Hand-over from the visit to a plate stockholder.

They need an electric vacuum plate lifter: a crane attachment that picks up one steel sheet, carries it flat and lays it on a cutting table. Two men with clamps do this now; one operator should do it alone. We plan 100 a year.

**The sheets**
- Smooth, dry and airtight, 4 to 20 mm thick, from 2750 x 1000 to 3000 x 1800 mm. The heaviest weighs 850 kg.
- Sheets on the stack bow by up to 10 mm.
- About 100 lifts a day. The operator adapts the lifter to the sheet size by hand, without tools.

**The site**
- Indoors, 5 to 40 °C, with scale dust. The crane offers 380 V three-phase, fused at 10 A; there is no compressed air.
- The crane hook needs an eye at least 70 mm wide. From hook seat to sheet, 1500 mm at most.
- The lifter weighs 320 kg at most.
- Between jobs it stands by itself in a bay of 3100 x 1900 mm, with nothing that grips closer than 100 mm to the floor.

**Safety, to EN 13155**
- It holds twice its rated load at the lowest vacuum it may work with, and warns below that.
- If the current fails, the sheet stays up for 5 minutes and an alarm sounds.
- No single touch may release a sheet.
- The steelwork carries twice the rated load without lasting bend, and three times without letting go.
- The operator steers and works the controls from outside the edge of the widest sheet, and may push with 300 N.

**Our side**
We are a steel fabrication shop. This volume pays for very little dedicated tooling, and one fitter builds each lifter.

## Design

## From an 850 kg sheet to a sealed area

I rate the lifter at 1000 kg, which leaves 150 over the heaviest sheet. I set the lowest working vacuum at 53 kPa. Holding twice the rating there takes 2 × 9810 N / 0.053 N/mm² = 370,000 mm² of sealed area.

Eight pads sealed at 254 mm diameter give 405,000 mm², so 21.5 kN, or 2.2 times the rating. The hook side carries load and lifter: (1000 + 282) × 9.81 = 12.6 kN.

## Where the pads go

| Layout | At the brief's limits | Verdict |
|---|---|---|
| Four pads on two arms | Each must seal at 343 mm. With arms at ±830, the ends of a 4 mm sheet overhang 670 and sag 7 mm, and they bounce | Loses |
| Eight pads in one row | The sides of a 4 mm sheet 1800 wide overhang 900 and sag about 23 mm | Loses |
| Eight pads, four arms, two rows | The ends overhang 300 and sag 0.3 mm. With the rows at ±440 the sides overhang 460 and sag 1.5 mm | Chosen |

One beam, 120 x 60 x 10, carries four crossarms of 50 x 50 x 5. Each arm hangs from a hood over the beam, and each pad bracket hangs on its arm. Spring latches only fix positions and carry none of the weight. The inner arms lock at 445, 525 or 605 from the middle, the outer ones at 1075 or 1200, and the pads at 240, 340 or 440 across.

The worst settings give these stresses from the rated load:
- Arm at the hood's cheek: 1226 N × 401 mm / 11,200 mm³ = 44 MPa.
- Beam at the lifting plate's foot: 2452 N × (235 + 830) mm / 81,800 mm³ = 32 MPa.

## Room for the machinery under the hook

The cabinet weighs about 44 kg. Set 1 m out on the beam, it would shift the centre of mass by 44 × 1000 / 282 = 156 mm, and the empty lifter would hang crooked. The 1500 mm allowed under the hook leave height for it in the middle.

So the lifting plate straddles it. A 20 mm plate with a window 500 wide takes the 475 cabinet between two legs of 120. If the 84 mm bridge over the window carried everything alone, it would see 12.6 kN × 620 mm / 4 / 23,500 mm³ = 83 MPa. Half rings thicken the shackle's seat to 32 in a jaw of 38.

## Pads that find a bowed sheet

Each disc hangs on four M12 bolts that slide in brass bushes. Four upper springs (8.5 N/mm) carry the load. Four lower ones (2.4 N/mm) press the pad down as the lifter lands. An empty pad can rise about 11 mm further before a sleeve stops it, which is the room for bow. At about 1.25 times the rating the spring seats meet and spare the springs.

The discs are aluminium: steel ones would add 6 kg each, and 282 + 48 = 330 kg breaks the mass limit. A ring channel under each disc keeps its port open when a thin sheet is sucked flat.

## Holding on when the current fails

With no compressed air, an electric dry vane pump (4.1 m³/h) charges a 9.4 litre tank. Gripped pads and lines hold under 2 litres, so the tank stretches the holding time more than fivefold. Its 4 mm ends see about 1.24 × 0.085 × 100² / 4² = 66 MPa.

A valve that springs to "grip" would suck on open pads whenever nobody held the release. I take an impulse valve that stays where it was put; a check valve shuts off the stopped pump.

The pump stops at 74 kPa and restarts at 70. The green light needs a loss under 0.5 kPa in 10 s, so the fall from 70 to 53 takes about 17 / 0.05 = 340 s. A separate alarm with its own sensor, siren and cell sounds below 53 kPa, or when the 24 V fail.

## Letting go only on purpose

Two red buttons lie in series in the release winding's own circuit. The logic relay closes the last contact only if both were free before, went down within 0.5 s of each other and stayed down for 1 s. The buttons sit in a pod on the handle, 1013 from the middle, while the widest sheet ends at 900.

## Standing without crushing the lips

Fixed legs would stand in the way of the sheet. Four legs therefore slide 300 mm in sleeves and are pinned up or down. They lean 10° outward. The feet are square to the legs, so they bear on their inner edges, about 198 from the middle. At every latch hole the legs pass the lips by about 20 mm or more.

## Pieces and how they are made

At 100 a year I keep mostly to laser, saw, brake, lathe, mill and welding. The pad seal is the one piece that needs a mould.

| Pieces | Material | Process, and what it asks |
|---|---|---|
| Beam, crossarms | S355 | Sawn hollow section, drilled in jigs |
| Lifting plate | S355 | Laser, drilled; edges rounded 3 |
| Carrier hoods | S355 | Flat bar bent to a U, windows milled |
| Brackets | S235, zinc | Sawn tube and laser plates, welded; bush seats and latch threads made afterwards |
| Latch pins; bodies | C45; 11SMnPb30 | Turned |
| Discs | 6061-T6 | Turned; bolt holes milled |
| Seals | NBR | Moulded; the parting line keeps off the sealing faces |
| Springs | spring steel | Coiled |
| Legs | S355 tube, S235 ends | Sawn and laser, welded |
| Handle tubes; studs | S355 | One bend each; turned |
| Cabinet | DC01 | Laser and brake, lips for stiffness |
| Tank | stainless 304 | Sawn tube, laser ends, TIG |

Bought: shackle (2 t), master link (4.25 t), pump, valves, filter, sensors, gauge, switchgear, signal tower, fittings and hoses. A filter fan blows clean air into the cabinet, so its vents are outlets and draw in no scale dust.

## One fitter's order of work

1. Weld and coat frame, arms, leg frames, handle and manifold.
2. Slide the carriers on, latch them and clamp the manifold to the beam.
3. Bolt on the leg frames, then fit legs and pins.
4. Stack each pad unit, slide it onto its arm, latch it and fit the stop screws.
5. Build and wire the cabinet on the bench, then pass it into the window.
6. Add handle, tower and hoses, then front panel and hood, and last the shackle and link.

## Check against the brief

| Target | Verdict |
|---|---|
| 850 kg sheet | Met: rated 1000 kg |
| Sheets 2750 x 1000 to 3000 x 1800 | Met: pads close up to about 2480 x 810 |
| Bow 10 mm | Narrow: about 11 mm by the spring rates, to be tested |
| 100 lifts a day | To be tested: upper springs see up to about 700 MPa, uncorrected, where their seats meet. Each rated lift swings them from about 80 to 650; their fatigue life must be worked out before release, and the spring changed if it falls short |
| Resetting without tools | Met: 12 latches |
| Little dedicated tooling, one fitter | One rubber mould and some drill jigs; build time to be tested |
| 5 to 40 °C, scale dust | To be tested |
| 380 V, 10 A fuse | Met: about 0.8 A running |
| Hook eye 70 | Met: 82 |
| Hook to sheet 1500 | Met: 1324 at the lowest pad position |
| 320 kg | Met: 282 kg |
| Bay 3100 x 1900 | Met: about 2750 x 1665, everything slid out |
| Standing by itself | Met: even with its centre of mass at the cabinet's top, about 890 up, it would tip only at atan(198 / 890), about 12° |
| 100 off the floor | Met: about 180 |
| Twice the load at lowest vacuum | Met with a centred sheet: 2.2 times. With the rows at ±440, an 850 kg sheet is held with twice its weight up to 0.29 × 440, about 125 mm, off centre across if it is centred lengthwise, and the instructions must give that limit; the warning at 53 kPa is to be tested |
| 5 minutes and alarm | To be tested: 340 s by the leak limit |
| No single-touch release | By circuit; to be tested with the relay's program, still to be written |
| Steelwork at two and three times | Members worked above stay under 250 MPa at three times, and S355 yields at 345 in the 20 mm plate; welds, carriers and brackets to be proof-loaded |
| Outside the sheet, 300 N | Met for all that a lift needs: the grip, with its green and red buttons, lies 1013 - 900 = 113 outside. Main switch and alarm switch sit on the cabinet, about 650 or more inside the edge; they are set with the lifter parked and no sheet under it, and the operating instructions must say so. Handle tube about 105 MPa with the push at mid-grip, and twice that if one side takes it all, against a yield of 355 |

Trade-offs I accept:
- The pads have no shut-off cocks, so every sheet must cover all eight.
- Left on without mains, the alarm empties its cell within weeks.

One need is missed, and I don't accept that: nothing senses that a sheet has landed before it is released, so a hanging one can be dropped. A switch at the shackle's seat must keep the release circuit open until the hook goes slack. Still to be worked out:
- Its mount and lever: they must find the shackle's pin wherever it rolls in the 125 wide eye.
- Its wiring: both places in the floor gland are taken, and the rail has 3.4 mm left where one more terminal needs 3.5.
- The relay's program: all eight inputs are in use, and a release that the switch blocks would look like a dead winding and lock the lifter in a fault.

Whether the switch stands the jolts and the dust is to be tested.

The model that follows lacks this switch, and must not be released without it.

design.py (build123d, millimetres) builds the pieces and their assembly, and ends with product, the parts list, where each made piece names the folder of its shop programs. Its other words: bodies: what moves as one, the first standing still; joins: how the copies of a body hold; joints: a tree, each at 0 in the pose drawn; stops: copies that meet at the end of a range; springs: their two ends; order: each copy with the way it comes from, and how far; show: about six seconds of the product at work; stands: false if it is held, hung or bolted down; mounted: what a wall, door or bench holds; carries: the load of its use; yearly: how many are made in a year; spec: the ratings, loads, sizes and flows of such a product; drives: what moves each axis; tools: tool points with their payload; harnesses: wires and cables with their ends, holds and runs, cut to length. Part 1 of 5:

FILE: design.py
"""Electric vacuum plate lifter: 1000 kg on eight pads, 380 V."""

from collections import namedtuple
from itertools import accumulate, pairwise
from math import asin, ceil, cos, degrees, dist, radians, sin, sqrt, tan

from build123d import *


# Threads: major diameter and pitch; pipe threads to ISO 228
G18, G14, G38, G12 = (9.728, 0.907), (13.157, 1.337), (16.662, 1.337), (20.955, 1.814)
M3, M4, M5, M6, M8, M10, M12, M18 = (3, 0.5), (4, 0.7), (5, 0.8), (6, 1), (8, 1.25), (10, 1.5), (12, 1.75), (18, 2.5)
M8_FINE, M12_FINE, M16_FINE, M20_FINE, M22_FINE = (8, 1), (12, 1), (16, 1.5), (20, 1.5), (22, 1.5)
TAP_DRILL = {M3: 2.5, M4: 3.3, M5: 4.2, M6: 5, M10: 8.5, M12: 10.2, M20_FINE: 18.5, G18: 8.8, G14: 11.8, G38: 15.25, G12: 19.1}
CLEARANCE = {3: 3.4, 4: 4.5, 5: 5.5, 6: 6.6, 8: 9, 10: 11, 18: 19, 20: 21}
WASHER = {6: (6.4, 12, 1.6), 8: (8.4, 16, 1.6), 10: (10.5, 20, 2), 18: (19, 34, 3), 20: (21, 37, 3)}  # ISO 7089
PLAY = 0.5  # a side, round an arm in its bracket and a panel under the hood
WELD_FIT, TUBE_FIT = 0.2, 0.6  # across, where a piece is pushed into another and welded: a turned one, and where raw tube or a bend gives the size
DRAIN_D = 8  # vents a welded hollow and drains the baths
RATED_KG = 1000

# The sheet that is carried
SHEET_L, SHEET_W, SHEET_T, SHEET_Y = 3020, 1450, 6, 25

# Beam
BEAM_L, BEAM_W, BEAM_H, BEAM_R = 2580, 60, 120, 12
BEAM_WALL = 10  # the top wall carries the lifting plate's feet
BEAM_Z, BEAM_CAP_T = 315, 5
BEAM_DRAIN_X = 1275
BEAM_TOP, BEAM_BOTTOM = BEAM_Z + BEAM_H / 2, BEAM_Z - BEAM_H / 2
INNER_X, OUTER_X = 445, 1200
INNER_PITCH, OUTER_PITCH = 80, 125  # of the latch holes; at each of them the parking legs pass the seals by 20 or more
BEAM_HOLES = (INNER_X, INNER_X + INNER_PITCH, INNER_X + 2 * INNER_PITCH, OUTER_X - OUTER_PITCH, OUTER_X)
BEAM_HOLE_D = 13  # takes the latch pin whichever side of the beam its carrier hugs
BAR_L, BAR_W, BAR_T, BAR_R, BAR_X, BAR_STUD_Y, BAR_HOLE = 220, 40, 10, 5, 170, 92, 11  # under the cabinet

# Lifting plate; heights from the top of the beam
BAIL_W, BAIL_T, BAIL_SHOULDER, BAIL_SLOPE = 740, 20, 465, 41
BAIL_PEAK_R, BAIL_SHOULDER_R, BAIL_EDGE_R = 200, 100, 3
WINDOW_W, WINDOW_H, WINDOW_R = 500, 402, 50
EYE_W, EYE_H, EYE_TOP = 125, 177, 663
DOUBLER_W, DOUBLER_T = 17, 6

# Shackle and master link
SHACKLE_STOCK, SHACKLE_PIN, SHACKLE_EYE, SHACKLE_EYE_T = 16, 18, 36, 18
SHACKLE_JAW = 38  # between the eyes: 3 a side over plate and doublers, for rolling tolerance and paint
SHACKLE_HALF = SHACKLE_JAW / 2 + SHACKLE_EYE_T
SHACKLE_BOW_R, SHACKLE_RISE = 46, 69
LINK_STOCK, LINK_W, LINK_L = 20, 122, 230
SHACKLE_Z = BEAM_TOP + EYE_TOP - SHACKLE_PIN / 2
LINK_SEAT_Z = SHACKLE_Z + SHACKLE_RISE + SHACKLE_BOW_R - SHACKLE_STOCK / 2

# Crossarms and carriers
ARM, ARM_WALL, ARM_R, ARM_L = 50, 5, 8, 1060
SHOE_W, SHOE_T, SHOE_PLAY = 70, 10, 2.5  # between arm and beam
ARM_Z = BEAM_BOTTOM - SHOE_PLAY - SHOE_T - ARM / 2
ARM_PITCH, PAD_Y = 100, 340
PLUG_HEAD, PLUG_DEPTH = 5, 17
OVERRUN, STOP_HEAD = 10, 10  # screw heads under the tubes end each slide past its last hole (EN 13155)
BRACKET_TRAVEL = ARM_PITCH + OVERRUN
CARRIER_W, CARRIER_R, CARRIER_BOTTOM = 100, 12, 168
CARRIER_T = 8  # bears the twist when one pad of an arm pulls alone
CARRIER_PLAY = 1  # a side, for a beam that is 1 % over size and for two coats of paint
CARRIER_IN, CARRIER_ROOF = BEAM_W / 2 + CARRIER_PLAY, BEAM_TOP + 0.2
BOSS_D = 30
ARM_HOLES = [s * PAD_Y + k * ARM_PITCH for s in (-1, 1) for k in (-1, 0, 1)]

# Latch; z = 0 is the seat of its hexagon
LATCH_SEAT = 25  # above the tube that it locks on
LATCH_AF, LATCH_HEX, LATCH_THREAD = 24, 8, 22
LATCH_TIP, LATCH_HOLE, LATCH_LIFT = 10, 11, 10  # the tip stands 7 in its hole and lifts 3 clear of it
LATCH_PIN, LATCH_NOSE, LATCH_ROOF, LATCH_SPRING = 12, 16, 5, 21
LATCH_PILOT, LATCH_STEM, LATCH_STEM_HOLE, KNOB_STUD = 9.2, 8, 8.2, 12
LATCH_SPRING_D, LATCH_WIRE, LATCH_FREE, LATCH_COILS = 11.5, 1, 28, 6
KNOB_D, KNOB_H, KNOB_HUB = 40, 26, 18
BOSS_H = BEAM_TOP + LATCH_SEAT - CARRIER_ROOF - CARRIER_T

# Pad disc and seal; z = 0 is the disc's underside
DISC_D, DISC_T, DISC_GAP, DISC_FLANGE = 270, 24, 1, 6
GROOVE_D, GROOVE_H, DISC_CORE_D = 236, 6, 254
GROOVE_TOP = DISC_T - DISC_FLANGE
CHANNEL_W, CHANNEL_H = 12, 3
SEAL_D, SEAL_RIB, SEAL_TIP = 320, 8, 1.5  # size 300
SEAL_STRETCH, SEAL_SQUEEZE = 6, 2.5  # moulded so much under the disc's diameters; the vacuum squeezes the rib by 12 %
SEAL_LEAD = 3  # the lip lands before the rib, and makes the first seal under the pad's own weight
SEAL_FOOT = -DISC_GAP - SEAL_SQUEEZE - SEAL_LEAD
PORT_R = 86
DISC_Z = SHEET_T + DISC_GAP
DISC_TOP = DISC_Z + DISC_T

# Pad suspension, as it hangs while the rated load is hoisted; under this sheet of 206 kg the pads ride 25 higher
BOLT_SQUARE, BOLT_REACH, BOLT_L, BOLT_THREAD, LOCKNUT_H = 100, 185, 200, 36, 10.8
BOLT_TAPPED = BOLT_L - BOLT_REACH + 3
BOLT_DRILLED = BOLT_TAPPED + 3
SEAT_D, SEAT_T, BUSH_H, BUSH_NECK = 30, 4, 18.5, 18
SEAT_BORE, SEAT_PILOT_D, SEAT_PILOT_H, BUSH_PILOT_D, BUSH_PILOT_H = 13, 21, 22.5, 22, 5
BUSH_HOLE, BUSH_PRESS, BUSH_ENGAGED = 16, 0.05, 7
UPPER_D, UPPER_WIRE, UPPER_FREE, UPPER_COILS = 30, 3.4, 93, 8.5  # 8.5 N/mm; it presses to the end of the landing stroke
LOWER_D, LOWER_WIRE, LOWER_FREE, LOWER_COILS = 28, 2.5, 100, 10  # 2.4 N/mm
STOP_SLEEVE_D, STOP_SLEEVE_L, STOP_FLANGE_T = 19, 43, 2  # the sleeve ends the landing stroke, and its flange keeps the lower spring above the locknut's spanner
BRACKET_PLATE, BRACKET_T, NOTCH_W, NOTCH_DEPTH, NOTCH_R = 130, 8, 50, 20, 8
BRACKET_TUBE, BRACKET_WALL, BRACKET_R, BRACKET_H = 75, 4, 6, 100
CAP_VENT_D, CAP_VENTS = 4, 58  # let the air out of the bracket in the plating bath
BRACKET_TOP = ARM_Z + ARM / 2 + LATCH_SEAT
BRACKET_Z = BRACKET_TOP - BRACKET_H - 2 * BRACKET_T
BRACKET_FLOOR = BRACKET_Z + BRACKET_T
LOWER_Z, UPPER_Z = DISC_TOP + LOCKNUT_H + STOP_FLANGE_T, BRACKET_FLOOR + SEAT_T
LOWER_FITTED, UPPER_FITTED = BRACKET_Z - BUSH_H - LOWER_Z, DISC_TOP + BOLT_REACH - SEAT_T - UPPER_Z
PAD_DROP = UPPER_FITTED - 2 * SEAT_PILOT_H  # at 1.25 times the rated load the seats meet, and spare the upper springs
PAD_TRAVEL = LOWER_FITTED + STOP_FLANGE_T - STOP_SLEEVE_L - BUSH_PILOT_H  # an empty pad gives 11 as it lands on a bowed sheet, 15 with the play of bracket and carrier
ARM_STOP_YS = [i * PAD_Y + j * (BRACKET_TRAVEL + (BRACKET_TUBE + STOP_HEAD) / 2) for i in (-1, 1) for j in (-i, i)]
BEAM_STOP_X = OUTER_X + OVERRUN + (SHOE_W + STOP_HEAD) / 2

# Parking legs; lengths along the leg count from its pin
LEG_X, LEG_Y, LEG_Z, LEG_LEAN = 816, 163, 220, 10
LEG_TRAVEL, LEG_OVERRUN, LEG_BELOW = 300, 0.5, 62  # the cap stops the leg just past its parking hole
SLEEVE, SLEEVE_WALL, SLEEVE_R, SLEEVE_L = 60, 4, 7, 80
LEG_ABOVE = LEG_TRAVEL + LEG_OVERRUN + SLEEVE_L / 2
FOOT_T, LEG_CAP_T, LEG_END_R, LEG_SCREW_X = 10, 6, 3, 10.5
LEG_PLUG_T = 15
GRIP_OUT, GRIP_D, GRIP_SPAN, BALL_D, BALL_FLAT = 75, 14, 130, 25, 10
LEG_PIN, LEG_PIN_HOLE, LEG_PIN_L, LEG_PIN_EYE = 12, 12.5, 85, 10
PARKING_HOLE = 14  # takes the pin while the leg hangs on its cap, anywhere in the sleeve's play
LEG_PIN_DRAWN = LEG_PIN_L - SLEEVE_WALL  # the leg is free
RING_W, RING_L, RING_WIRE, RING_DROOP = 80, 55, 5, (65, 10)
CHEEK_W, CHEEK_T, CHEEK_TOP, CHEEK_R, LEG_BOLT_Z = 124, 8, 362, 35, 305
SADDLE_Z = LEG_Z + ARM / 2
SPACER_D, SPACER_WALL, SPACER_HOLE = 30, 4, 30.5  # welded through the beam, so that the bolt clamps solid steel
SHIM_D, SHIM_BORE, SHIM_T = 28, 20.06, 1  # DIN 988, picked at assembly to fill the gap under each cheek
CHEEK_IN = BEAM_W / 2 + SHIM_T

# Manifold and hoses
PIPE_D, PIPE_WALL, PIPE_Y, PIPE_Z, PIPE_END, PIPE_PLUG_T = 21.3, 2.6, -60, 342, 1210, 5
PIPE_THREAD, PIPE_ENGAGED, PIPE_CHAMFER = 18, 12, 1.2
TEE_X, TEE_ARM, TEE_D, TEE_LEAN = 425, 25, 28, 45
PIPE_STARTS = {side: TEE_X + side * (TEE_ARM - PIPE_ENGAGED) for side in (-1, 1)}
NIPPLE_XS = (-1130, -1070, -620, -560, 620, 560, 1130, 1070)  # in the order of the pads
NIPPLE_SPIGOT, NIPPLE_COLLAR, NIPPLE_FOOT, NIPPLE_SEAT = 11, 15, 7, 16
SENSE_X, SENSE_BOSS_D, SENSE_FACE, SENSE_DRILLED = -80, 18, 24, 11  # under the cabinet: pad sensor and gauge read the manifold here, past filter and hoses
SNUBBER_L, SNUBBER_ORIFICE = 16, 0.3  # a torn instrument tube lets in 0.011 l/s, a hundredth of what the pump draws
CLAMP_XS, CLAMP_W, CLAMP_H, CLAMP_CAP, CLAMP_SCREWS, CLAMP_GAP = (-1000, -335, 335, 1000), 20, 54, 20, 35, 1
CLAMP_BASE, CLAMP_SINK_D, CLAMP_SINK = -PIPE_Y - BEAM_W / 2, 11, 9
HOSE_D = 16  # 10 bore
BARB_D, BARB_L, BARB_BORE, TAIL_HEX, TAIL_THREAD = 11, 26, 7.5, 8, {G38: 10, G12: 12}

# Handle and button pod
HANDLE_D, HANDLE_WALL, HANDLE_X, HANDLE_Y, HANDLE_Z, HANDLE_R = 34, 3, 310, -1013, 516, 135
COLLAR_D, COLLAR_L, HANDLE_HOLE, HANDLE_HOLE_Y = 42, 26, 16, -170
STUD_L, STUD_PLAIN, SPIGOT_L = 45, 14, 20
POD_L, POD_W, POD_H, POD_WALL, POD_R, POD_END_T = 172, 50, 70, 2, 4, 3
HANDLE_REACH, HANDLE_GRIP = -HANDLE_Y - HANDLE_R - BAIL_T / 2 - COLLAR_L, HANDLE_X - HANDLE_R - POD_L / 2 - POD_END_T  # the tube's two straights
POD_TOP, POD_TILT, BUTTON_PITCH, BUTTON_TRAVEL = 45, 18, 48, 3
POD_GUARD = 10  # a rim on three sides keeps knocks off the buttons
BUTTON_TABS = 4.5  # pitch of a button's four tabs
POD_HATCH_L, POD_HATCH_W, POD_HATCH_R, POD_SCREW_X = 140, 37, 8, 78
DEVICE_HOLE, DEVICE_NOTCH_W, DEVICE_OVER_NOTCH = 22.3, 3.2, 24.1  # IEC 60947-5-1

# Cabinet
CAB_W, CAB_D, CAB_H, CAB_T, CAB_R = 475, 420, 350, 2, 2
CAB_Z = BEAM_TOP + BAR_T
BASE_T, BASE_LIP, PANEL_LIP = 3, 28, 24
FLOOR_Z = CAB_Z + BASE_T
HOOD_SCREW_Y, HOOD_SCREW_Z, TOOTHED_T = 128, 402, 0.7
PANEL_SCREW_XS, PANEL_SCREW_Y = (-200, -40, 200), 196
PANEL_TOP_Z = 700  # where the panels' side lips are held: the back one's by the hood, the front one's by two braces
BRACE_W, BRACE_T, BRACE_FOOT_Y, BRACE_STUD_L = 20, 3, -85, 15
BRACE_FOOT, BRACE_HEAD = (BRACE_FOOT_Y, HOOD_SCREW_Z), (-PANEL_SCREW_Y, PANEL_TOP_Z)  # y, z
FRONT_PLAY = BASE_T - CAB_T  # a side: the front panel's lips lie flush inside with the base's
VENT_D, VENT_YS, VENT_Z, VENT_PITCH, VENT_ROWS = 12, (-110, -60, 60, 110), 574, 40, 7
SWITCH_AT, LAMP_AT, GAUGE_AT, ALARM_AT = (0, 686), (0, 557), (118, 557), (-118, 557)  # x, z
GAUGE_D, GAUGE_FLANGE, GAUGE_SCREW_R = 66, 90, 39
Sign = namedtuple("Sign", "at w h")
RATING, WARNING, NOTICE = Sign((-124, 685), 106, 52), Sign((126, 685), 124, 56), Sign((0, 423), 270, 36)
SWITCH_LEGEND, LAMP_LEGEND = Sign((0, 653), 72, 24), Sign((0, 529), 42, 18)
SIGN_T, SIGN_R = 1, 2
SWITCH_L, LAMP_L, GAUGE_L, ALARM_SWITCH_L, SOCKET_L = 48, 42, 44, 20, 13  # behind the panel
SWITCH_POLES, SWITCH_ROWS, LAMP_TABS = 11, 24, 9  # pitches of their clamps and tabs
ALARM_WINDOW, ALARM_SCREWS, ALARM_PITCH, ALARM_RISE = (98, 72), (120, 56), 30, 5
ALARM_W, ALARM_H, ALARM_D, ALARM_R, ALARM_WALL, ALARM_FACE_T = 132, 84, 40, 5, 2.5, 2
PCB_W, PCB_H, PCB_T, PCB_R, PCB_X, PCB_SCREWS, PCB_HOLE, PCB_BOSS_H = 46, 70, 1.6, 2, 31, (36, 60), 3.2, 7
SENSOR_PLUG_AT, LINK_PLUG_AT, PLUG_WINDOW = (8, -20), (10, 12), (17, 11)  # under the board: the plugs of the alarm's sensor and of the lead from the machine
SIREN_D, SIREN_H = 32, 14
CELL_W, CELL_L, CELL_T, CELL_TAPE, CELL_AT = 34, 52, 10, 1, (-35, -10)
GLAND_AT, FLOOR_GLAND_AT = (-215, 600), (205, -120)  # x, z on the back and x, y in the floor
GROMMET_HOLE, CLINCH_HOLE = 20, 8.75
FAN_AT, FAN_CUTOUT, FAN_R, FAN_SCREWS = (90, 650), 124, 6, 132.5  # a filter fan on the back, over the pump; it blows in, so that the hood's holes are outlets
FAN_FLANGE, FAN_TRAY, FAN_WALL, FAN_T, FAN_BORE, FAN_HUB = 3, 20, 2, 38, 115, 50
LOUVRE_W, LOUVRE_T, SLAT_PITCH, SLATS, MAT_T, GUARD_PITCH = 148.5, 13, 9, 13, 12, 7
FAN_DEPTH, MAT_W = FAN_TRAY + FAN_T, FAN_CUTOUT - 2 * (PLAY + FAN_WALL)
FRONT_EARTH_AT, BACK_EARTH_AT, BEAM_EARTH_AT = (-115, 670), (165, 490), (85, 320)  # x, z
FLOOR_EARTHS, OUTER_EARTH_AT = ((-205, -80), (212, 172)), (85, 110)  # x, y
STUD_FLANGE, LUG_T = 1, 0.8
TIE_AT = (266, 422)

# P-clips: the band's loop, width and thickness, the inner radius of its upper leg's bend, the screw's hole; from the loop's axis to the screw and to the legs' end
Clip = namedtuple("Clip", "loop w t bend hole screw end")
STEEL_CLIP = Clip(12, 12, 0.8, 1.5, 5.3, 13, 19)  # behind the lifting plate: it keeps the pull on the mains lead off the gland
NYLON_CLIP = Clip(6, 10, 1.2, 1, 4.4, 11, 16)  # in the pod: it keeps the pull on the cable off the buttons' tabs
MAINS_D, LINER_W, LINER_RUN, LINER_ARC, CLIP_GAP = 9, 14.4, 5, 283, 0.2  # the steel clip's rubber, and the gap between the legs
CLIP_SCREW_AT, CLIP_TAPPED, CLIP_DRILLED = (45, 820), 11, 14
POD_CLIP_SCREW_AT = (24, -14)  # x, z in the pod's rear wall

# Signal tower
TOWER_X, TOWER_Y, TOWER_Z, TOWER_D, TOWER_RING_D = 286, -50, 712, 54, 60
TOWER_BASE_H, TOWER_TIER, TOWER_RING_H, TOWER_STUD_R = 58, 25.5, 4, 17
TOWER_BRACKET_W, TOWER_BRACKET_H, TOWER_BRACKET_T, TOWER_BRACKET_R, TOWER_SHELF, TOWER_SHELF_R, TOWER_LEAD_HOLE = 44, 58, 5, 7.5, 25, 12, 14
TOWER_SCREW_ZS, SPARE_D, SPARE_HOLES = (734, 754), 6, ((288, 628), (288, 663))

# Filter and its hanger; the filter's heights count from the top of its head
FILTER_X, FILTER_Y, FILTER_Z, FILTER_PORT_Z, FILTER_PORT_X = 80, -170, 376, -26, 41
FILTER_HEAD_D, FILTER_HEAD_H, BOWL_D, BOWL_H = 64, 56, 70, 84
HANGER_W, HANGER_H, HANGER_T, HANGER_R, HANGER_HOLE = 44, 58, 3, 18, 21.5
HANGER_SCREW_X, RISER_AT, RISER_HOLE = 22, (-200, -140), 25

# Inside the cabinet; heights from its floor, but those of the rail and of the mounting plate's holes and ties from z = 0
TANK_X, TANK_Y, TANK_D, TANK_WALL, TANK_H, TANK_END_T = -117, 80, 204, 2, 300, 4  # 9.4 litres
TANK_FOOT, TANK_FOOT_R, TANK_SCREWS, TANK_BOSS_D, TANK_BOSS_L, TANK_BOSS_FACE = 208, 12, 170, 28, 18, 114
TANK_OUTLET_Z, TANK_INLET_Z, TANK_SENSOR_Z = 104, 272, 215
TANK_DRAIN_Y, TANK_DRAIN_HOLE, DRAIN_RING_T = 50, 40, 1.5  # condensate is let out under the cabinet
VALVE_Y, VALVE_W, VALVE_H, VALVE_STEP, VALVE_STROKE, COIL_D, COIL_H = -105, 50, 86, 20, 4, 44, 48
VALVE_FEET, VALVE_PORT_Z = [(17, -17), (17, 17)], 28
CHECK_L, BLOCK, BLOCK_L, PUSH_IN_H, TRANSMITTER_L = 50, 32, 104, 18, 52
CHECK_SEAT, CHECK_DISC_T, CHECK_ROOF, CHECK_LIFT = 10, 3, 32, 4
GALLERY_D, GALLERY_END, SENSE_GALLERY_END, SENSE_PORT_X = 11, 62, 72, 84  # a wall parts the block's air gallery from that of pad sensor and gauge
BLOCK_PORTS, PORT_DEPTH = {20: G38, 52: G14, SENSE_PORT_X: G14}, {G38: 12.5, G14: 12.5, G18: 8.5}
PUMP_X, PUMP_Y, PUMP_FEET, PUMP_FOOT_T, PUMP_AXIS, MOUNT_H = 97, 106, (90, 136), 6, 66, 20
PUMP_PORT_X, PUMP_PORT_Y, PUMP_PORT_Z = 80, 22, 124
EXHAUST_D, EXHAUST_BORE, EXHAUST_RISE, EXHAUST_REACH, EXHAUST_L = 21, 11, 16, 22, 70
EXHAUST_HOLE = 27  # the pipe shakes with the pump, clear of the back panel
BOARD_Y, BOARD_W, BOARD_H, BOARD_T, BOARD_FOOT, BOARD_SCREW_XS = -28, 430, 337, 3, 26, (-198, -20, 198)
BOARD_SCREW_Y, BOARD_NOTCH_W, BOARD_NOTCH_H, BOARD_NOTCH_R = 18.5, 50, TANK_OUTLET_Z + 18, 10
STAY_W, STAY_L, STAY_H, STAY_R, STAY_STUD_Y, STAY_HOLE, STAY_SCREW_X, STAY_SCREW_Z = 50, 75, 27, 6, 60, 8, 15, 19
TANK_TOP = FLOOR_Z + TANK_H + 2 * TANK_END_T
BOARD_HOLES = ((0, 460), (130, 465), (90, 672))  # for the leads of motor, tank sensor and fan
VALVE_TIE_AT, FEED_TIE_AT, MOTOR_TIE_AT, FAN_TIE_AT = (76, 472), (-172, 460), (68, 485), (130, 672)  # x, z on the mounting plate
RAIL_L, RAIL_H, RAIL_Z, RAIL_SCREW_X = 376, 7.5, 612, 150  # IEC 60715, 35 x 7.5
DUCT_W, DUCT_D, DUCT_WALL, DUCT_BEAD, DUCT_SLOT, DUCT_PITCH, DUCT_OFFSET, SIDE_DUCT_L = 25, 40, 1.5, 0.6, 10, 20, 88, 146
SIDE_DUCT_X = (BOARD_W - DUCT_W) / 2
LONG_DUCT_SCREWS, SIDE_DUCT_SCREWS = (-180, 0, 180), (-50, 50)  # along the ducts

# Push-in elbows: thread and its length, the hexagon and its height, the body, its axis over the seat and its reach; the tube's bore and diameter
Elbow = namedtuple("Elbow", "thread stud flats hex body rise reach bore tube")
SMALL_ELBOW = Elbow(G18, 6, 13, 5, 13, 14, 21, 4, 6)
LARGE_ELBOW = Elbow(G12, 9, 24, 7, 21, 19, 30, 8, 12)  # a loop of tube between two of them joins tank and valve without strain
ELBOW_SPLAY = 12  # each is swivelled so far outward, which widens the loop to R45

# Switchgear: width, height, depth, height of the front, depth of the shoulders; pitch and number of the upper and lower clamps
Device = namedtuple("Device", "name w h depth nose shoulder pitch upper lower")
END_STOP = Device("End stop", 6, 45, 30, 30, 24, 0, 0, 0)
TERMINAL = Device("Terminal", 5.2, 47.7, 42, 33.4, 31.5, 5.2, 1, 1)
EARTH = TERMINAL._replace(name="Earth terminal")
CONTROL_TERMINAL = Device("Control terminal", 3.5, 45, 30.5, 25, 26, 3.5, 1, 1)
CONTROL_BREAKER = Device("Control breaker", 35.6, 85, 68, 45, 44, 17.8, 2, 2)
MOTOR_BREAKER = Device("Motor breaker", 45, 90, 70, 45, 44, 14, 3, 3)
PHASE_RELAY = Device("Phase relay", 17.5, 90, 65, 45, 44, 5.2, 3, 2)
CONTACTOR = Device("Contactor", 45, 58, 73, 35, 51, 8.5, 5, 3)
SUPPLY = Device("Power supply", 32, 90, 100, 70, 90, 6, 5, 3)
CONTROLLER = Device("Controller", 72, 90, 53, 45, 40, 6.5, 10, 8)
RELAY = Device("Lamp relay", 15.8, 90, 76, 60, 50, 5.2, 3, 2)
CLAMP_LEVEL = 16  # of the wire entries, over the rail

UP, DOWN = (Align.CENTER, Align.CENTER, Align.MIN), (Align.CENTER, Align.CENTER, Align.MAX)
ON_BASE = (Align.CENTER, Align.MIN)


# ---------------------------------------------------------------- Sections

def half_section(*points):
    """The outline (r, z) of a turned piece."""
    with BuildSketch(Plane.XZ) as section:
        Polygon(*points, align=None)
    return section.sketch


def hexagon(across_flats, z=0):
    with BuildSketch(Plane.XY.offset(z)) as section:
        RegularPolygon(across_flats / 2, 6, major_radius=False)
    return section.sketch


def ring(outside, bore=0, plane=Plane.XY):
    with BuildSketch(plane) as section:
        Circle(outside / 2)
        if bore:
            Circle(bore / 2, mode=Mode.SUBTRACT)
    return section.sketch


def box_section(w, h, r, wall=0, plane=Plane.XY):
    with BuildSketch(plane) as section:
        RectangleRounded(w, h, r)
        if wall:
            RectangleRounded(w - 2 * wall, h - 2 * wall, r - wall, mode=Mode.SUBTRACT)
    return section.sketch


def holes(d, places, plane=Plane.XY):
    with BuildSketch(plane) as pattern:
        with Locations(*places):
            Circle(d / 2)
    return pattern.sketch


def channel(w, h, t, r, plane):
    """Sheet bent to a U: outside sizes, the back on the plane's x axis, inside radius r."""
    with BuildSketch(plane) as section:
        Polygon((-w / 2, 0), (w / 2, 0), (w / 2, h), (w / 2 - t, h), (w / 2 - t, t), (t - w / 2, t), (t - w / 2, h), (-w / 2, h), align=None)
        fillet(section.vertices().group_by(Axis.Y)[1], r)
        fillet(section.vertices().group_by(Axis.Y)[0], r + t)
    return section.sketch


def angle(w, h, t, r, plane):
    """Sheet bent to an L: outside sizes along the plane's axes, inside radius r."""
    with BuildSketch(plane) as section:
        Polygon((0, 0), (w, 0), (w, t), (t, t), (t, h), (0, h), align=None)
        fillet(section.vertices().sort_by_distance((t, t, 0))[0], r)
        fillet(section.vertices().sort_by_distance((0, 0, 0))[0], r + t)
    return section.sketch


def corners(dx, dy, about=(0, 0)):
    return [(about[0] + i * dx / 2, about[1] + j * dy / 2) for i in (-1, 1) for j in (-1, 1)]


def thirds(r, about=(0, 0)):
    return [(about[0] + r * sin(radians(a)), about[1] + r * cos(radians(a))) for a in (0, 120, 240)]


def barbs(z):
    """The outline (r, z) of a hose tail, from its shoulder up and in to the bore."""
    crest, depth, pitch, tip = BARB_D / 2, 0.6, 5, z + BARB_L
    teeth = [p for k in (3, 2, 1) for p in ((crest, tip - k * pitch + depth), (crest - depth, tip - (k - 1) * pitch))]
    return [(crest, z), *teeth, (BARB_BORE / 2, tip)]


def relief(thread):
    """Diameter and width of the groove in which an outside thread ends, after DIN 76."""
    d, pitch = thread
    return round(d - 1.6 * pitch, 1), max(3, ceil(2 * pitch))


def threaded_end(thread, shoulder, tip):
    """The outline (r, z) of a stud from its shoulder to its tip: relief, thread and chamfer."""
    (neck, width), r, out = relief(thread), thread[0] / 2, 1 if tip > shoulder else -1
    return [(neck / 2, shoulder), (neck / 2, shoulder + out * width), (r, shoulder + out * width), (r, tip - out * (r - neck / 2)), (neck / 2, tip)]


# ---------------------------------------------------------------- Frame

def make_beam():
    with BuildPart() as beam:
        extrude(box_section(BEAM_W, BEAM_H, BEAM_R, BEAM_WALL, Plane.YZ), BEAM_L / 2, both=True)
        extrude(holes(BEAM_HOLE_D, [(s * x, 0) for s in (-1, 1) for x in BEAM_HOLES]), BEAM_H, mode=Mode.SUBTRACT)
        extrude(holes(M6[0], [(-BEAM_STOP_X, 0), (BEAM_STOP_X, 0)]), -BEAM_H, mode=Mode.SUBTRACT)
        tapped = [(x, PIPE_Z - BEAM_Z + s * CLAMP_SCREWS / 2) for x in CLAMP_XS for s in (-1, 1)]
        extrude(holes(M6[0], tapped, Plane.XZ), BEAM_W, mode=Mode.SUBTRACT)
        extrude(holes(SPACER_HOLE, [(s * LEG_X, LEG_BOLT_Z - BEAM_Z) for s in (-1, 1)], Plane.XZ), BEAM_W, both=True, mode=Mode.SUBTRACT)
        extrude(holes(DRAIN_D, [(-BEAM_DRAIN_X, 0), (BEAM_DRAIN_X, 0)]), -BEAM_H, mode=Mode.SUBTRACT)
    return beam.part


def make_beam_spacer():
    with BuildPart() as spacer:
        extrude(ring(SPACER_D, SPACER_D - 2 * SPACER_WALL), BEAM_W / 2, both=True)
    return spacer.part


def make_beam_cap():
    with BuildPart() as cap:
        extrude(box_section(BEAM_H, BEAM_W, BEAM_R), BEAM_CAP_T)
    return cap.part


def lifting_plate_outline():
    """y is the height above the beam."""
    half = BAIL_W / 2
    with BuildSketch() as outline:
        Polygon((-half, 0), (half, 0), (half, BAIL_SHOULDER), (0, BAIL_SHOULDER + half * tan(radians(BAIL_SLOPE))), (-half, BAIL_SHOULDER), align=None)
        fillet(outline.vertices().group_by(Axis.Y)[1], BAIL_SHOULDER_R)
        fillet(outline.vertices().group_by(Axis.Y)[-1], BAIL_PEAK_R)
        RectangleRounded(WINDOW_W, 2 * WINDOW_H, WINDOW_R, mode=Mode.SUBTRACT)
        with Locations((0, EYE_TOP - EYE_H / 2)):
            SlotOverall(EYE_H, EYE_W, rotation=90, mode=Mode.SUBTRACT)
    return outline.sketch


def make_lifting_plate():
    """Lies flat, its front up. All edges are rounded but those that are welded to the beam."""
    with BuildPart() as plate:
        extrude(lifting_plate_outline(), BAIL_T)
        fillet(plate.faces().filter_by(Plane.XY).edges().filter_by_position(Axis.Y, 1, 2 * EYE_TOP), BAIL_EDGE_R)
        extrude(holes(CLEARANCE[18], [(s * HANDLE_X, HANDLE_Z - BEAM_TOP) for s in (-1, 1)]), BAIL_T, mode=Mode.SUBTRACT)
        extrude(holes(M5[0], [(TOWER_X, z - BEAM_TOP) for z in TOWER_SCREW_ZS]), BAIL_T, mode=Mode.SUBTRACT)
        extrude(holes(SPARE_D, [(x, z - BEAM_TOP) for x, z in SPARE_HOLES]), BAIL_T, mode=Mode.SUBTRACT)
        for d, depth in ((M5[0], CLIP_TAPPED), (TAP_DRILL[M5], CLIP_DRILLED)):
            extrude(holes(d, [(CLIP_SCREW_AT[0], CLIP_SCREW_AT[1] - BEAM_TOP)]), depth, mode=Mode.SUBTRACT)
    return plate.part


def make_eye_doubler():
    with BuildPart() as doubler:
        extrude(ring(EYE_W + 2 * DOUBLER_W, EYE_W), DOUBLER_T)
        split(bisect_by=Plane.ZX)
    return doubler.part


def make_cabinet_bar():
    with BuildPart() as bar:
        extrude(box_section(BAR_W, BAR_L, BAR_R), BAR_T)
        extrude(holes(BAR_HOLE, [(0, s * BAR_STUD_Y) for s in (-1, 1)]), BAR_T, mode=Mode.SUBTRACT)
    return bar.part


def make_shackle_bow():
    """The pin's axis is y."""
    leg, waist = (SHACKLE_JAW + SHACKLE_EYE_T) / 2, radians(25)
    y, z = SHACKLE_BOW_R * cos(waist), SHACKLE_RISE - SHACKLE_BOW_R * sin(waist)
    with BuildPart() as bow:
        with BuildLine(Plane.YZ) as path:
            Spline((leg, 12), (y, z), tangents=((0, 1), (sin(waist), cos(waist))))
            ThreePointArc((y, z), (0, SHACKLE_RISE + SHACKLE_BOW_R), (-y, z))
            Spline((-y, z), (-leg, 12), tangents=((sin(waist), -cos(waist)), (0, -1)))
        sweep(holes(SHACKLE_STOCK, [(0, leg)], Plane.XY.offset(12)), path.line)
        for side, bore in ((-1, SHACKLE_PIN + 0.5), (1, M18[0])):
            eye = Plane.ZX.offset(side * leg)
            extrude(ring(SHACKLE_EYE, 0, eye), SHACKLE_EYE_T / 2, both=True)
            extrude(ring(bore, 0, eye), SHACKLE_STOCK, both=True, mode=Mode.SUBTRACT)
    return bow.part


def make_shackle_pin():
    with BuildPart() as pin:
        Cylinder(SHACKLE_PIN / 2, 2 * SHACKLE_HALF)
        chamfer(pin.edges().sort_by(Axis.Z)[0], 1.5)
        extrude(ring(28, 0, Plane.XY.offset(SHACKLE_HALF)), 5)
        extrude(ring(24, 8, Plane.YZ.shift_origin((0, 0, SHACKLE_HALF + 13))), 4, both=True)
    return pin.part


def make_master_link():
    """Stands in the plane xz; the origin is the inside of its lower bend."""
    r, straight = (LINK_W - LINK_STOCK) / 2, LINK_L - LINK_W
    low = r - LINK_STOCK / 2
    with BuildPart() as link:
        for z, way in ((low, 1), (low + straight, -1)):
            revolve(holes(LINK_STOCK, [(r, 0)], Plane.XY.offset(z)), Axis((0, 0, z), (0, way, 0)), 180)
        extrude(holes(LINK_STOCK, [(-r, 0), (r, 0)], Plane.XY.offset(low)), straight)
    return link.part


# ---------------------------------------------------------------- Crossarms and latches

def make_crossarm():
    with BuildPart() as arm:
        extrude(box_section(ARM, ARM, ARM_R, ARM_WALL, Plane.XZ), ARM_L / 2, both=True)
        extrude(holes(LATCH_HOLE, [(0, y) for y in ARM_HOLES]), ARM, mode=Mode.SUBTRACT)
        extrude(holes(M6[0], [(0, y) for y in ARM_STOP_YS]), -ARM, mode=Mode.SUBTRACT)
    return arm.part


def make_carrier_hood():
    """A strap that hangs over the beam; the arm, whose axis is y, lies on the sill of a window in each cheek."""
    top = CARRIER_ROOF + CARRIER_T
    roof = Plane((0, 0, top - ARM_Z), x_dir=(0, 1, 0), z_dir=(-1, 0, 0))
    with BuildPart() as hood:
        extrude(channel(2 * (CARRIER_IN + CARRIER_T), top - CARRIER_BOTTOM, CARRIER_T, CARRIER_R, roof), CARRIER_W / 2, both=True)
        extrude(box_section(ARM + TUBE_FIT, ARM + TUBE_FIT, ARM_R, plane=Plane.XZ.shift_origin((0, 0, TUBE_FIT / 2))), BEAM_W, both=True, mode=Mode.SUBTRACT)
        extrude(ring(CLEARANCE[20]), top, mode=Mode.SUBTRACT)
    return hood.part


def make_carrier_shoe():
    """Closes the carrier under the beam."""
    with BuildPart() as shoe:
        Box(SHOE_W, 2 * CARRIER_IN - TUBE_FIT, SHOE_T, align=UP)
    return shoe.part


def make_carrier_boss():
    """z = 0 lies on the carrier's roof."""
    with BuildPart() as boss:
        extrude(ring(BOSS_D, M20_FINE[0]), BOSS_H)
        chamfer(boss.edges().group_by(Axis.Z)[-1].sort_by(SortBy.RADIUS)[-1], 1)
    return boss.part


def make_arm_plug():
    inside = ARM - 2 * ARM_WALL
    with BuildPart() as plug:
        extrude(box_section(ARM, ARM, ARM_R), PLUG_HEAD)
        fillet(plug.edges().group_by(Axis.Z)[-1], 2)
        extrude(box_section(inside - 2.4, inside - 2.4, 2), -PLUG_DEPTH)
        for z in (-5, -10, -15):  # ribs, as they lie folded in the tube; free, they stand 1 proud of its bore
            extrude(box_section(inside + 0.08, inside + 0.08, ARM_R - ARM_WALL + 0.1, plane=Plane.XY.offset(z)), 2)
        extrude(box_section(inside - 6, inside - 6, 1), -PLUG_DEPTH, mode=Mode.SUBTRACT)
    return plug.part


def make_latch_body():
    with BuildPart() as body:
        add(make_nut(LATCH_STEM_HOLE, LATCH_AF, LATCH_HEX))
        revolve(half_section((0, 0), *threaded_end(M20_FINE, 0, -LATCH_THREAD), (0, -LATCH_THREAD)), Axis.Z)
        extrude(ring(LATCH_PIN, 0, Plane.XY.offset(LATCH_ROOF)), -LATCH_ROOF - LATCH_THREAD, mode=Mode.SUBTRACT)
    return body.part


def make_latch_pin():
    """Nose, guide, spring pilot whose end stops the lift, and the stem on whose shoulder the knob is tightened."""
    nose, guide, pilot, stem = LATCH_TIP / 2, LATCH_PIN / 2 - 0.05, LATCH_PILOT / 2, LATCH_STEM / 2
    seat, stop, top = LATCH_ROOF - LATCH_SPRING, LATCH_ROOF - LATCH_LIFT, LATCH_HEX + KNOB_STUD
    tip = seat - LATCH_NOSE
    with BuildPart() as pin:
        revolve(half_section((0, tip), (nose - 1, tip), (nose, tip + 1), (nose, tip + LATCH_LIFT), (guide, tip + LATCH_LIFT), (guide, seat),
                             (pilot, seat), (pilot, stop), (stem, stop), (stem, LATCH_HEX), *threaded_end(M6, LATCH_HEX, top), (0, top)), Axis.Z)
    return pin.part


def make_latch_knob():
    with BuildPart() as knob:
        with BuildSketch(Plane.XY.offset(KNOB_H - 11)) as star:
            Circle(KNOB_D / 2)
            with PolarLocations(KNOB_D * 0.56, 7):
                Circle(KNOB_D * 0.15, mode=Mode.SUBTRACT)
            fillet(star.vertices(), 2.4)
        extrude(amount=11)
        fillet(knob.edges().group_by(Axis.Z)[-1], 2)
        Cone(KNOB_HUB / 2, KNOB_HUB / 2 + 2, KNOB_H - 11, align=UP)
        Cylinder(M6[0] / 2, KNOB_STUD + 2, align=UP, mode=Mode.SUBTRACT)
    return knob.part


def make_spring(outside, wire, fitted):
    with BuildPart() as spring:
        extrude(ring(outside, outside - 2 * wire), fitted)
    return spring.part


# ---------------------------------------------------------------- Pad units

def make_pad_disc():
    flange, groove = GROOVE_TOP, GROOVE_TOP - GROOVE_H
    core, top = DISC_CORE_D / 2, Plane.XY.offset(DISC_T)
    with BuildPart() as disc:
        revolve(half_section((0, 0), (core - 2, 0), (core, 2), (core, groove), (GROOVE_D / 2, groove), (GROOVE_D / 2, flange), (DISC_D / 2, flange), (DISC_D / 2, DISC_T), (0, DISC_T)), Axis.Z)
        fillet(disc.edges().filter_by(GeomType.CIRCLE).sort_by(Axis.Z)[-1], 3)
        extrude(ring(2 * PORT_R + CHANNEL_W, 2 * PORT_R - CHANNEL_W), CHANNEL_H, mode=Mode.SUBTRACT)  # keeps the port open on a thin sheet
        extrude(holes(M12[0], corners(BOLT_SQUARE, BOLT_SQUARE), top), -BOLT_TAPPED, mode=Mode.SUBTRACT)
        extrude(holes(TAP_DRILL[M12], corners(BOLT_SQUARE, BOLT_SQUARE), top), -BOLT_DRILLED, mode=Mode.SUBTRACT)
        extrude(holes(G38[0], [(PORT_R, 0)]), DISC_T, mode=Mode.SUBTRACT)  # G3/8 port
    return disc.part


def make_pad_seal():
    """A tongue in the disc's groove, a rib that bears on the sheet, and the lip outside it."""
    top, low, rib = GROOVE_TOP, GROOVE_TOP - GROOVE_H, SEAL_FOOT + SEAL_LEAD
    tongue, core = (GROOVE_D - SEAL_STRETCH) / 2, (DISC_CORE_D - SEAL_STRETCH) / 2
    rim, tip = DISC_D / 2, SEAL_D / 2
    with BuildPart() as seal:  # as moulded: fitted, it is stretched round the disc and its lip spreads on the sheet
        with BuildSketch(Plane.XZ) as section:
            Polygon((tongue, low), (core, low), (core, rib), (core + SEAL_RIB, rib), (rim, low - 1),
                    (tip - 3, SEAL_FOOT), (tip, SEAL_FOOT), (tip, SEAL_FOOT + SEAL_TIP), (rim, top), (tongue, top), align=None)
            fillet([*section.vertices().group_by(Axis.Y)[1], section.vertices().sort_by_distance((rim, low, 0))[0]], 1.5)
        revolve(axis=Axis.Z)
    return seal.part


def make_spring_seat():
    with BuildPart() as seat:
        extrude(ring(SEAT_D, SEAT_BORE), SEAT_T)
        extrude(ring(SEAT_PILOT_D, SEAT_BORE), SEAT_T + SEAT_PILOT_H)
        chamfer([seat.edges().group_by(Axis.Z)[end].sort_by(SortBy.RADIUS)[-1] for end in (0, -1)], 0.4)
    return seat.part


def make_guide_bush():
    """z = 0 is the underside of the bracket's plate: above it the press seat; below it neck, flange and the lower spring's pilot."""
    bore, pilot, flange, neck, press = SEAT_BORE / 2, BUSH_PILOT_D / 2, SEAT_D / 2, BUSH_NECK / 2, (BUSH_HOLE + BUSH_PRESS) / 2
    end = -BUSH_H - BUSH_PILOT_H
    with BuildPart() as bush:
        revolve(half_section((bore, end), (pilot - 1, end), (pilot, end + 1), (pilot, -BUSH_H), (flange, -BUSH_H), (flange, SEAT_T - BUSH_H), (neck, SEAT_T - BUSH_H),
                             (neck, 0), (press, 0), (press, BUSH_ENGAGED - 1), (press - 0.3, BUSH_ENGAGED), (bore, BUSH_ENGAGED)), Axis.Z)
    return bush.part


def make_stop_sleeve():
    """Stands on the locknut; the lower spring sits on its flange."""
    with BuildPart() as sleeve:
        extrude(ring(SEAT_D, SEAT_BORE), STOP_FLANGE_T)
        extrude(ring(BUSH_PILOT_D, SEAT_BORE), STOP_FLANGE_T + BUSH_PILOT_H)
        chamfer(sleeve.edges().group_by(Axis.Z)[-1].sort_by(SortBy.RADIUS)[-1], 1)
        extrude(ring(STOP_SLEEVE_D, SEAT_BORE), STOP_SLEEVE_L)
    return sleeve.part


def make_bracket_plate():
    """The pad's hose passes the notch at +x."""
    with BuildPart() as plate:
        with BuildSketch() as outline:
            RectangleRounded(BRACKET_PLATE, BRACKET_PLATE, (BRACKET_PLATE - BOLT_SQUARE) / 2)
            with Locations((BRACKET_PLATE / 2, 0)):
                Rectangle(2 * NOTCH_DEPTH, NOTCH_W, mode=Mode.SUBTRACT)
            fillet(outline.vertices().filter_by_position(Axis.Y, -NOTCH_W / 2, NOTCH_W / 2), NOTCH_R)
        extrude(amount=BRACKET_T)
        extrude(holes(BUSH_HOLE, corners(BOLT_SQUARE, BOLT_SQUARE)), BRACKET_T, mode=Mode.SUBTRACT)
        Hole(DRAIN_D / 2)
    return plate.part


def make_bracket_tube():
    window = Plane.XZ.shift_origin((0, 0, ARM_Z - BRACKET_FLOOR))
    with BuildPart() as tube:
        extrude(box_section(BRACKET_TUBE, BRACKET_TUBE, BRACKET_R, BRACKET_WALL), BRACKET_H)
        extrude(box_section(ARM + 2 * PLAY, ARM + 2 * PLAY, ARM_R, plane=window), BRACKET_TUBE, both=True, mode=Mode.SUBTRACT)
    return tube.part


def make_bracket_cap():
    with BuildPart() as cap:
        extrude(box_section(BRACKET_TUBE, BRACKET_TUBE, BRACKET_R), BRACKET_T)
        Hole(M20_FINE[0] / 2)
        extrude(holes(CAP_VENT_D, corners(CAP_VENTS, CAP_VENTS)), BRACKET_T, mode=Mode.SUBTRACT)
    return cap.part


# ---------------------------------------------------------------- Parking legs

def make_leg_cross_tube():
    """Both ends are mitred to lie on the leaning sleeves."""
    lean = radians(LEG_LEAN)
    with BuildPart() as tube:
        extrude(box_section(ARM, ARM, ARM_R, ARM_WALL, Plane.XZ), LEG_Y, both=True)
        for side in (-1, 1):
            split(bisect_by=Plane((0, side * (LEG_Y - SLEEVE / 2 / cos(lean)), 0), z_dir=(0, side * cos(lean), sin(lean))), keep=Keep.BOTTOM)
        extrude(ring(DRAIN_D), -ARM, mode=Mode.SUBTRACT)
    return tube.part


def make_leg_saddle():
    with BuildPart() as saddle:
        Box(CHEEK_W, 2 * CHEEK_IN, BEAM_BOTTOM - SADDLE_Z, align=UP)
    return saddle.part


def make_leg_cheek():
    with BuildPart() as cheek:
        with BuildSketch() as outline:
            Rectangle(CHEEK_W, CHEEK_TOP - SADDLE_Z, align=ON_BASE)
            fillet(outline.vertices().group_by(Axis.Y)[-1], CHEEK_R)
        extrude(amount=CHEEK_T)
        extrude(holes(CLEARANCE[20], [(0, LEG_BOLT_Z - SADDLE_Z)]), CHEEK_T, mode=Mode.SUBTRACT)
    return cheek.part


def make_leg_sleeve():
    with BuildPart() as sleeve:
        extrude(box_section(SLEEVE, SLEEVE, SLEEVE_R, SLEEVE_WALL), SLEEVE_L / 2, both=True)
        extrude(ring(LEG_PIN_HOLE, 0, Plane.YZ), SLEEVE, both=True, mode=Mode.SUBTRACT)
    return sleeve.part


def make_leg_tube():
    with BuildPart() as tube:
        extrude(box_section(ARM, ARM, ARM_R, ARM_WALL, Plane.XY.offset(-LEG_BELOW)), LEG_BELOW + LEG_ABOVE)
        extrude(ring(LEG_PIN_HOLE, 0, Plane.YZ), ARM, both=True, mode=Mode.SUBTRACT)
        extrude(holes(PARKING_HOLE, [(0, LEG_TRAVEL)], Plane.YZ), ARM, both=True, mode=Mode.SUBTRACT)
    return tube.part


def make_leg_foot():
    with BuildPart() as foot:
        extrude(box_section(SLEEVE, SLEEVE, LEG_END_R), FOOT_T)
    return foot.part


def make_leg_plug():
    """Lies against one wall of the leg; its threads are on the leg's middle."""
    side = ARM - 2 * ARM_WALL - TUBE_FIT
    with BuildPart() as plug:
        extrude(box_section(side, side, ARM_R - ARM_WALL, plane=Plane.XY.shift_origin((0, TUBE_FIT / 2))), LEG_PLUG_T)
        extrude(holes(M10[0], [(-LEG_SCREW_X, 0), (LEG_SCREW_X, 0)]), LEG_PLUG_T, mode=Mode.SUBTRACT)
    return plug.part


def make_leg_cap():
    with BuildPart() as cap:
        with BuildSketch() as outline:
            with Locations((0, SLEEVE / 2)):
                Rectangle(SLEEVE, SLEEVE / 2 + GRIP_OUT - GRIP_D / 2, align=(Align.CENTER, Align.MAX))
            fillet(outline.vertices().group_by(Axis.Y)[-1], LEG_END_R)
        extrude(amount=LEG_CAP_T)
        extrude(holes(CLEARANCE[10], [(-LEG_SCREW_X, 0), (LEG_SCREW_X, 0)]), LEG_CAP_T, mode=Mode.SUBTRACT)
    return cap.part

def make_grip_bar():
    shoulder = GRIP_SPAN / 2 - BALL_FLAT
    with BuildPart() as bar:
        revolve(half_section((0, 0), (GRIP_D / 2, 0), (GRIP_D / 2, shoulder), *threaded_end(M8, shoulder, shoulder + KNOB_STUD), (0, shoulder + KNOB_STUD)), Axis.Z)
        mirror(about=Plane.XY)
    return bar.part


def make_grip_ball():
    """DIN 319; z = 0 is its flat."""
    with BuildPart() as ball:
        with Locations((0, 0, BALL_FLAT)):
            Sphere(BALL_D / 2)
        split(bisect_by=Plane.XY)
        Cylinder(M8[0] / 2, KNOB_STUD + 2, align=UP, mode=Mode.SUBTRACT)
    return ball.part


def make_leg_pin():
    """The head seats on z = 0; a sprung ball just past the sleeve keeps it in."""
    r = LEG_PIN / 2
    with BuildPart() as pin:
        revolve(half_section((0, -LEG_PIN_L), (r - 1.5, -LEG_PIN_L), (r, 1.5 - LEG_PIN_L), (r, 0), (9, 0), (9, 15), (7.5, 16.5), (0, 16.5)), Axis.Z)
        extrude(holes(RING_WIRE + 0.1, [(0, LEG_PIN_EYE)], Plane.XZ), 10, both=True, mode=Mode.SUBTRACT)
        with Locations((r - 2.3, 0, -SLEEVE - 3)):  # pressed in, as it passes the holes; free, it stands 1.5 proud
            Sphere(2.5)
    return pin.part


def make_leg_pin_ring():
    with BuildPart() as handle:
        with BuildLine(Plane.YZ) as path:
            FilletPolyline((-RING_W / 4, 0), (RING_W / 4, 0), (RING_W / 2, RING_L / 2), (RING_W / 4, RING_L), (-RING_W / 4, RING_L), (-RING_W / 2, RING_L / 2), radius=10, close=True)
        sweep(ring(RING_WIRE, 0, Plane(path.wire() @ 0, z_dir=path.wire() % 0)), path.wire())
    return handle.part


# ---------------------------------------------------------------- Manifold

def manifold_pipe(side):
    """Lies along x where it does on the beam, from the tee out to one side; its G1/2 thread is sealed into the tee."""
    start = PIPE_STARTS[side]
    with BuildPart() as pipe:
        extrude(ring(PIPE_D, PIPE_D - 2 * PIPE_WALL, Plane.YZ.offset(start)), side * PIPE_END - start)
        extrude(ring(PIPE_D + 1, G12[0], Plane.YZ.offset(start)), side * PIPE_THREAD, mode=Mode.SUBTRACT)
        chamfer(pipe.edges().filter_by(GeomType.CIRCLE).group_by(Axis.X)[0 if side > 0 else -1].sort_by(SortBy.RADIUS)[-1], PIPE_CHAMFER)
        extrude(holes(NIPPLE_SPIGOT, [(x, 0) for x in NIPPLE_XS if side * (x - TEE_X) > 0]), PIPE_D, mode=Mode.SUBTRACT)
    return pipe.part


def make_long_pipe():
    with BuildPart() as pipe:
        add(manifold_pipe(-1))
        extrude(holes(NIPPLE_SPIGOT, [(SENSE_X, 0)], Plane.XZ), PIPE_D, mode=Mode.SUBTRACT)
    return pipe.part


def make_short_pipe():
    return manifold_pipe(1)


def make_pipe_plug():
    with BuildPart() as plug:
        Cylinder(PIPE_D / 2, PIPE_PLUG_T, align=UP)
        chamfer(plug.edges().sort_by(Axis.Z)[-1], 1)
        Cylinder(PIPE_D / 2 - PIPE_WALL - 0.15, PIPE_PLUG_T, align=DOWN)
    return plug.part


def make_pipe_nipple():
    """z = 0 is the pipe's axis."""
    spigot, collar = (NIPPLE_SPIGOT - WELD_FIT) / 2, NIPPLE_COLLAR / 2
    with BuildPart() as nipple:
        revolve(half_section((BARB_BORE / 2, NIPPLE_FOOT), (spigot, NIPPLE_FOOT), (spigot, PIPE_D / 2), (collar, PIPE_D / 2), (collar, NIPPLE_SEAT), *barbs(NIPPLE_SEAT)), Axis.Z)
    return nipple.part


def make_pipe_boss():
    """z = 0 is the pipe's axis; a G1/8 port for the instruments' snubber."""
    bore, spigot, outside, face = BARB_BORE / 2, (NIPPLE_SPIGOT - WELD_FIT) / 2, SENSE_BOSS_D / 2, Plane.XY.offset(SENSE_FACE)
    with BuildPart() as boss:
        revolve(half_section((bore, NIPPLE_FOOT), (spigot, NIPPLE_FOOT), (spigot, PIPE_D / 2), (outside, PIPE_D / 2), (outside, SENSE_FACE), (bore, SENSE_FACE)), Axis.Z)
        chamfer(boss.edges().group_by(Axis.Z)[-1].sort_by(SortBy.RADIUS)[-1], 0.5)
        extrude(ring(G18[0], 0, face), -PORT_DEPTH[G18], mode=Mode.SUBTRACT)
        extrude(ring(TAP_DRILL[G18], 0, face), -SENSE_DRILLED, mode=Mode.SUBTRACT)
    return boss.part


def pipe_clamp_half(gap, depth):
    """The pipe's axis is x; the half stands off it along z."""
    with BuildPart() as half:
        with Locations((0, 0, gap)):
            Box(CLAMP_W, CLAMP_H, depth, align=UP)
        extrude(ring(PIPE_D, 0, Plane.YZ), CLAMP_W, both=True, mode=Mode.SUBTRACT)
        extrude(holes(CLEARANCE[6], [(0, s * CLAMP_SCREWS / 2) for s in (-1, 1)]), gap + depth, mode=Mode.SUBTRACT)
    return half.part


def make_pipe_clamp_base():
    return pipe_clamp_half(0, CLAMP_BASE)


def make_pipe_clamp_cap():
    with BuildPart() as cap:
        add(pipe_clamp_half(CLAMP_GAP, CLAMP_CAP))
        extrude(holes(CLAMP_SINK_D, [(0, s * CLAMP_SCREWS / 2) for s in (-1, 1)], Plane.XY.offset(CLAMP_GAP + CLAMP_CAP)), -CLAMP_SINK, mode=Mode.SUBTRACT)
    return cap.part


def make_tee():
    """The run lies along x, the branch along +z; G1/2 all round."""
    with BuildPart() as tee:
        extrude(ring(TEE_D - 2, 0, Plane.YZ), TEE_ARM, both=True)
        Cylinder(TEE_D / 2 - 1.5, TEE_ARM, align=UP)
        for mouth in (Plane.YZ.offset(TEE_ARM), Plane.ZY.offset(TEE_ARM), Plane.XY.offset(TEE_ARM)):
            extrude(ring(TEE_D, 0, mouth), -6)
            extrude(ring(G12[0], 0, mouth), -PIPE_ENGAGED - 1, mode=Mode.SUBTRACT)
        extrude(ring(16, 0, Plane.YZ), TEE_ARM, both=True, mode=Mode.SUBTRACT)
        Cylinder(7, TEE_ARM, align=UP, mode=Mode.SUBTRACT)
    return tee.part


def make_hose_tail(thread, across_flats):
    r, end = thread[0] / 2, -TAIL_THREAD[thread]
    with BuildPart() as tail:
        revolve(half_section((BARB_BORE / 2, end), (r - 1, end), (r, end + 1), (r, TAIL_HEX), *barbs(TAIL_HEX)), Axis.Z)
        add(make_nut(BARB_BORE + 1, across_flats, TAIL_HEX))
    return tail.part


def make_hose_end():
    """The length of hose that is stretched over a tail."""
    with BuildPart() as end:
        extrude(ring(HOSE_D + 0.5, BARB_D - 0.1), BARB_L)
    return end.part


def make_hose_clip():
    """DIN 3017 worm-drive clip, half way up a hose end."""
    bore = HOSE_D + 0.5
    worm = Plane.XZ.shift_origin((bore / 2 + 4.4, 0, BARB_L / 2))
    with BuildPart() as clip:
        extrude(ring(bore + 1.4, bore, Plane.XY.offset(BARB_L / 2)), 4.5, both=True)
        extrude(box_section(8.4, 10, 3, plane=worm), 7, both=True)
        with BuildSketch(worm):
            RegularPolygon(3.5, 6, major_radius=False)
        extrude(amount=13)
    return clip.part
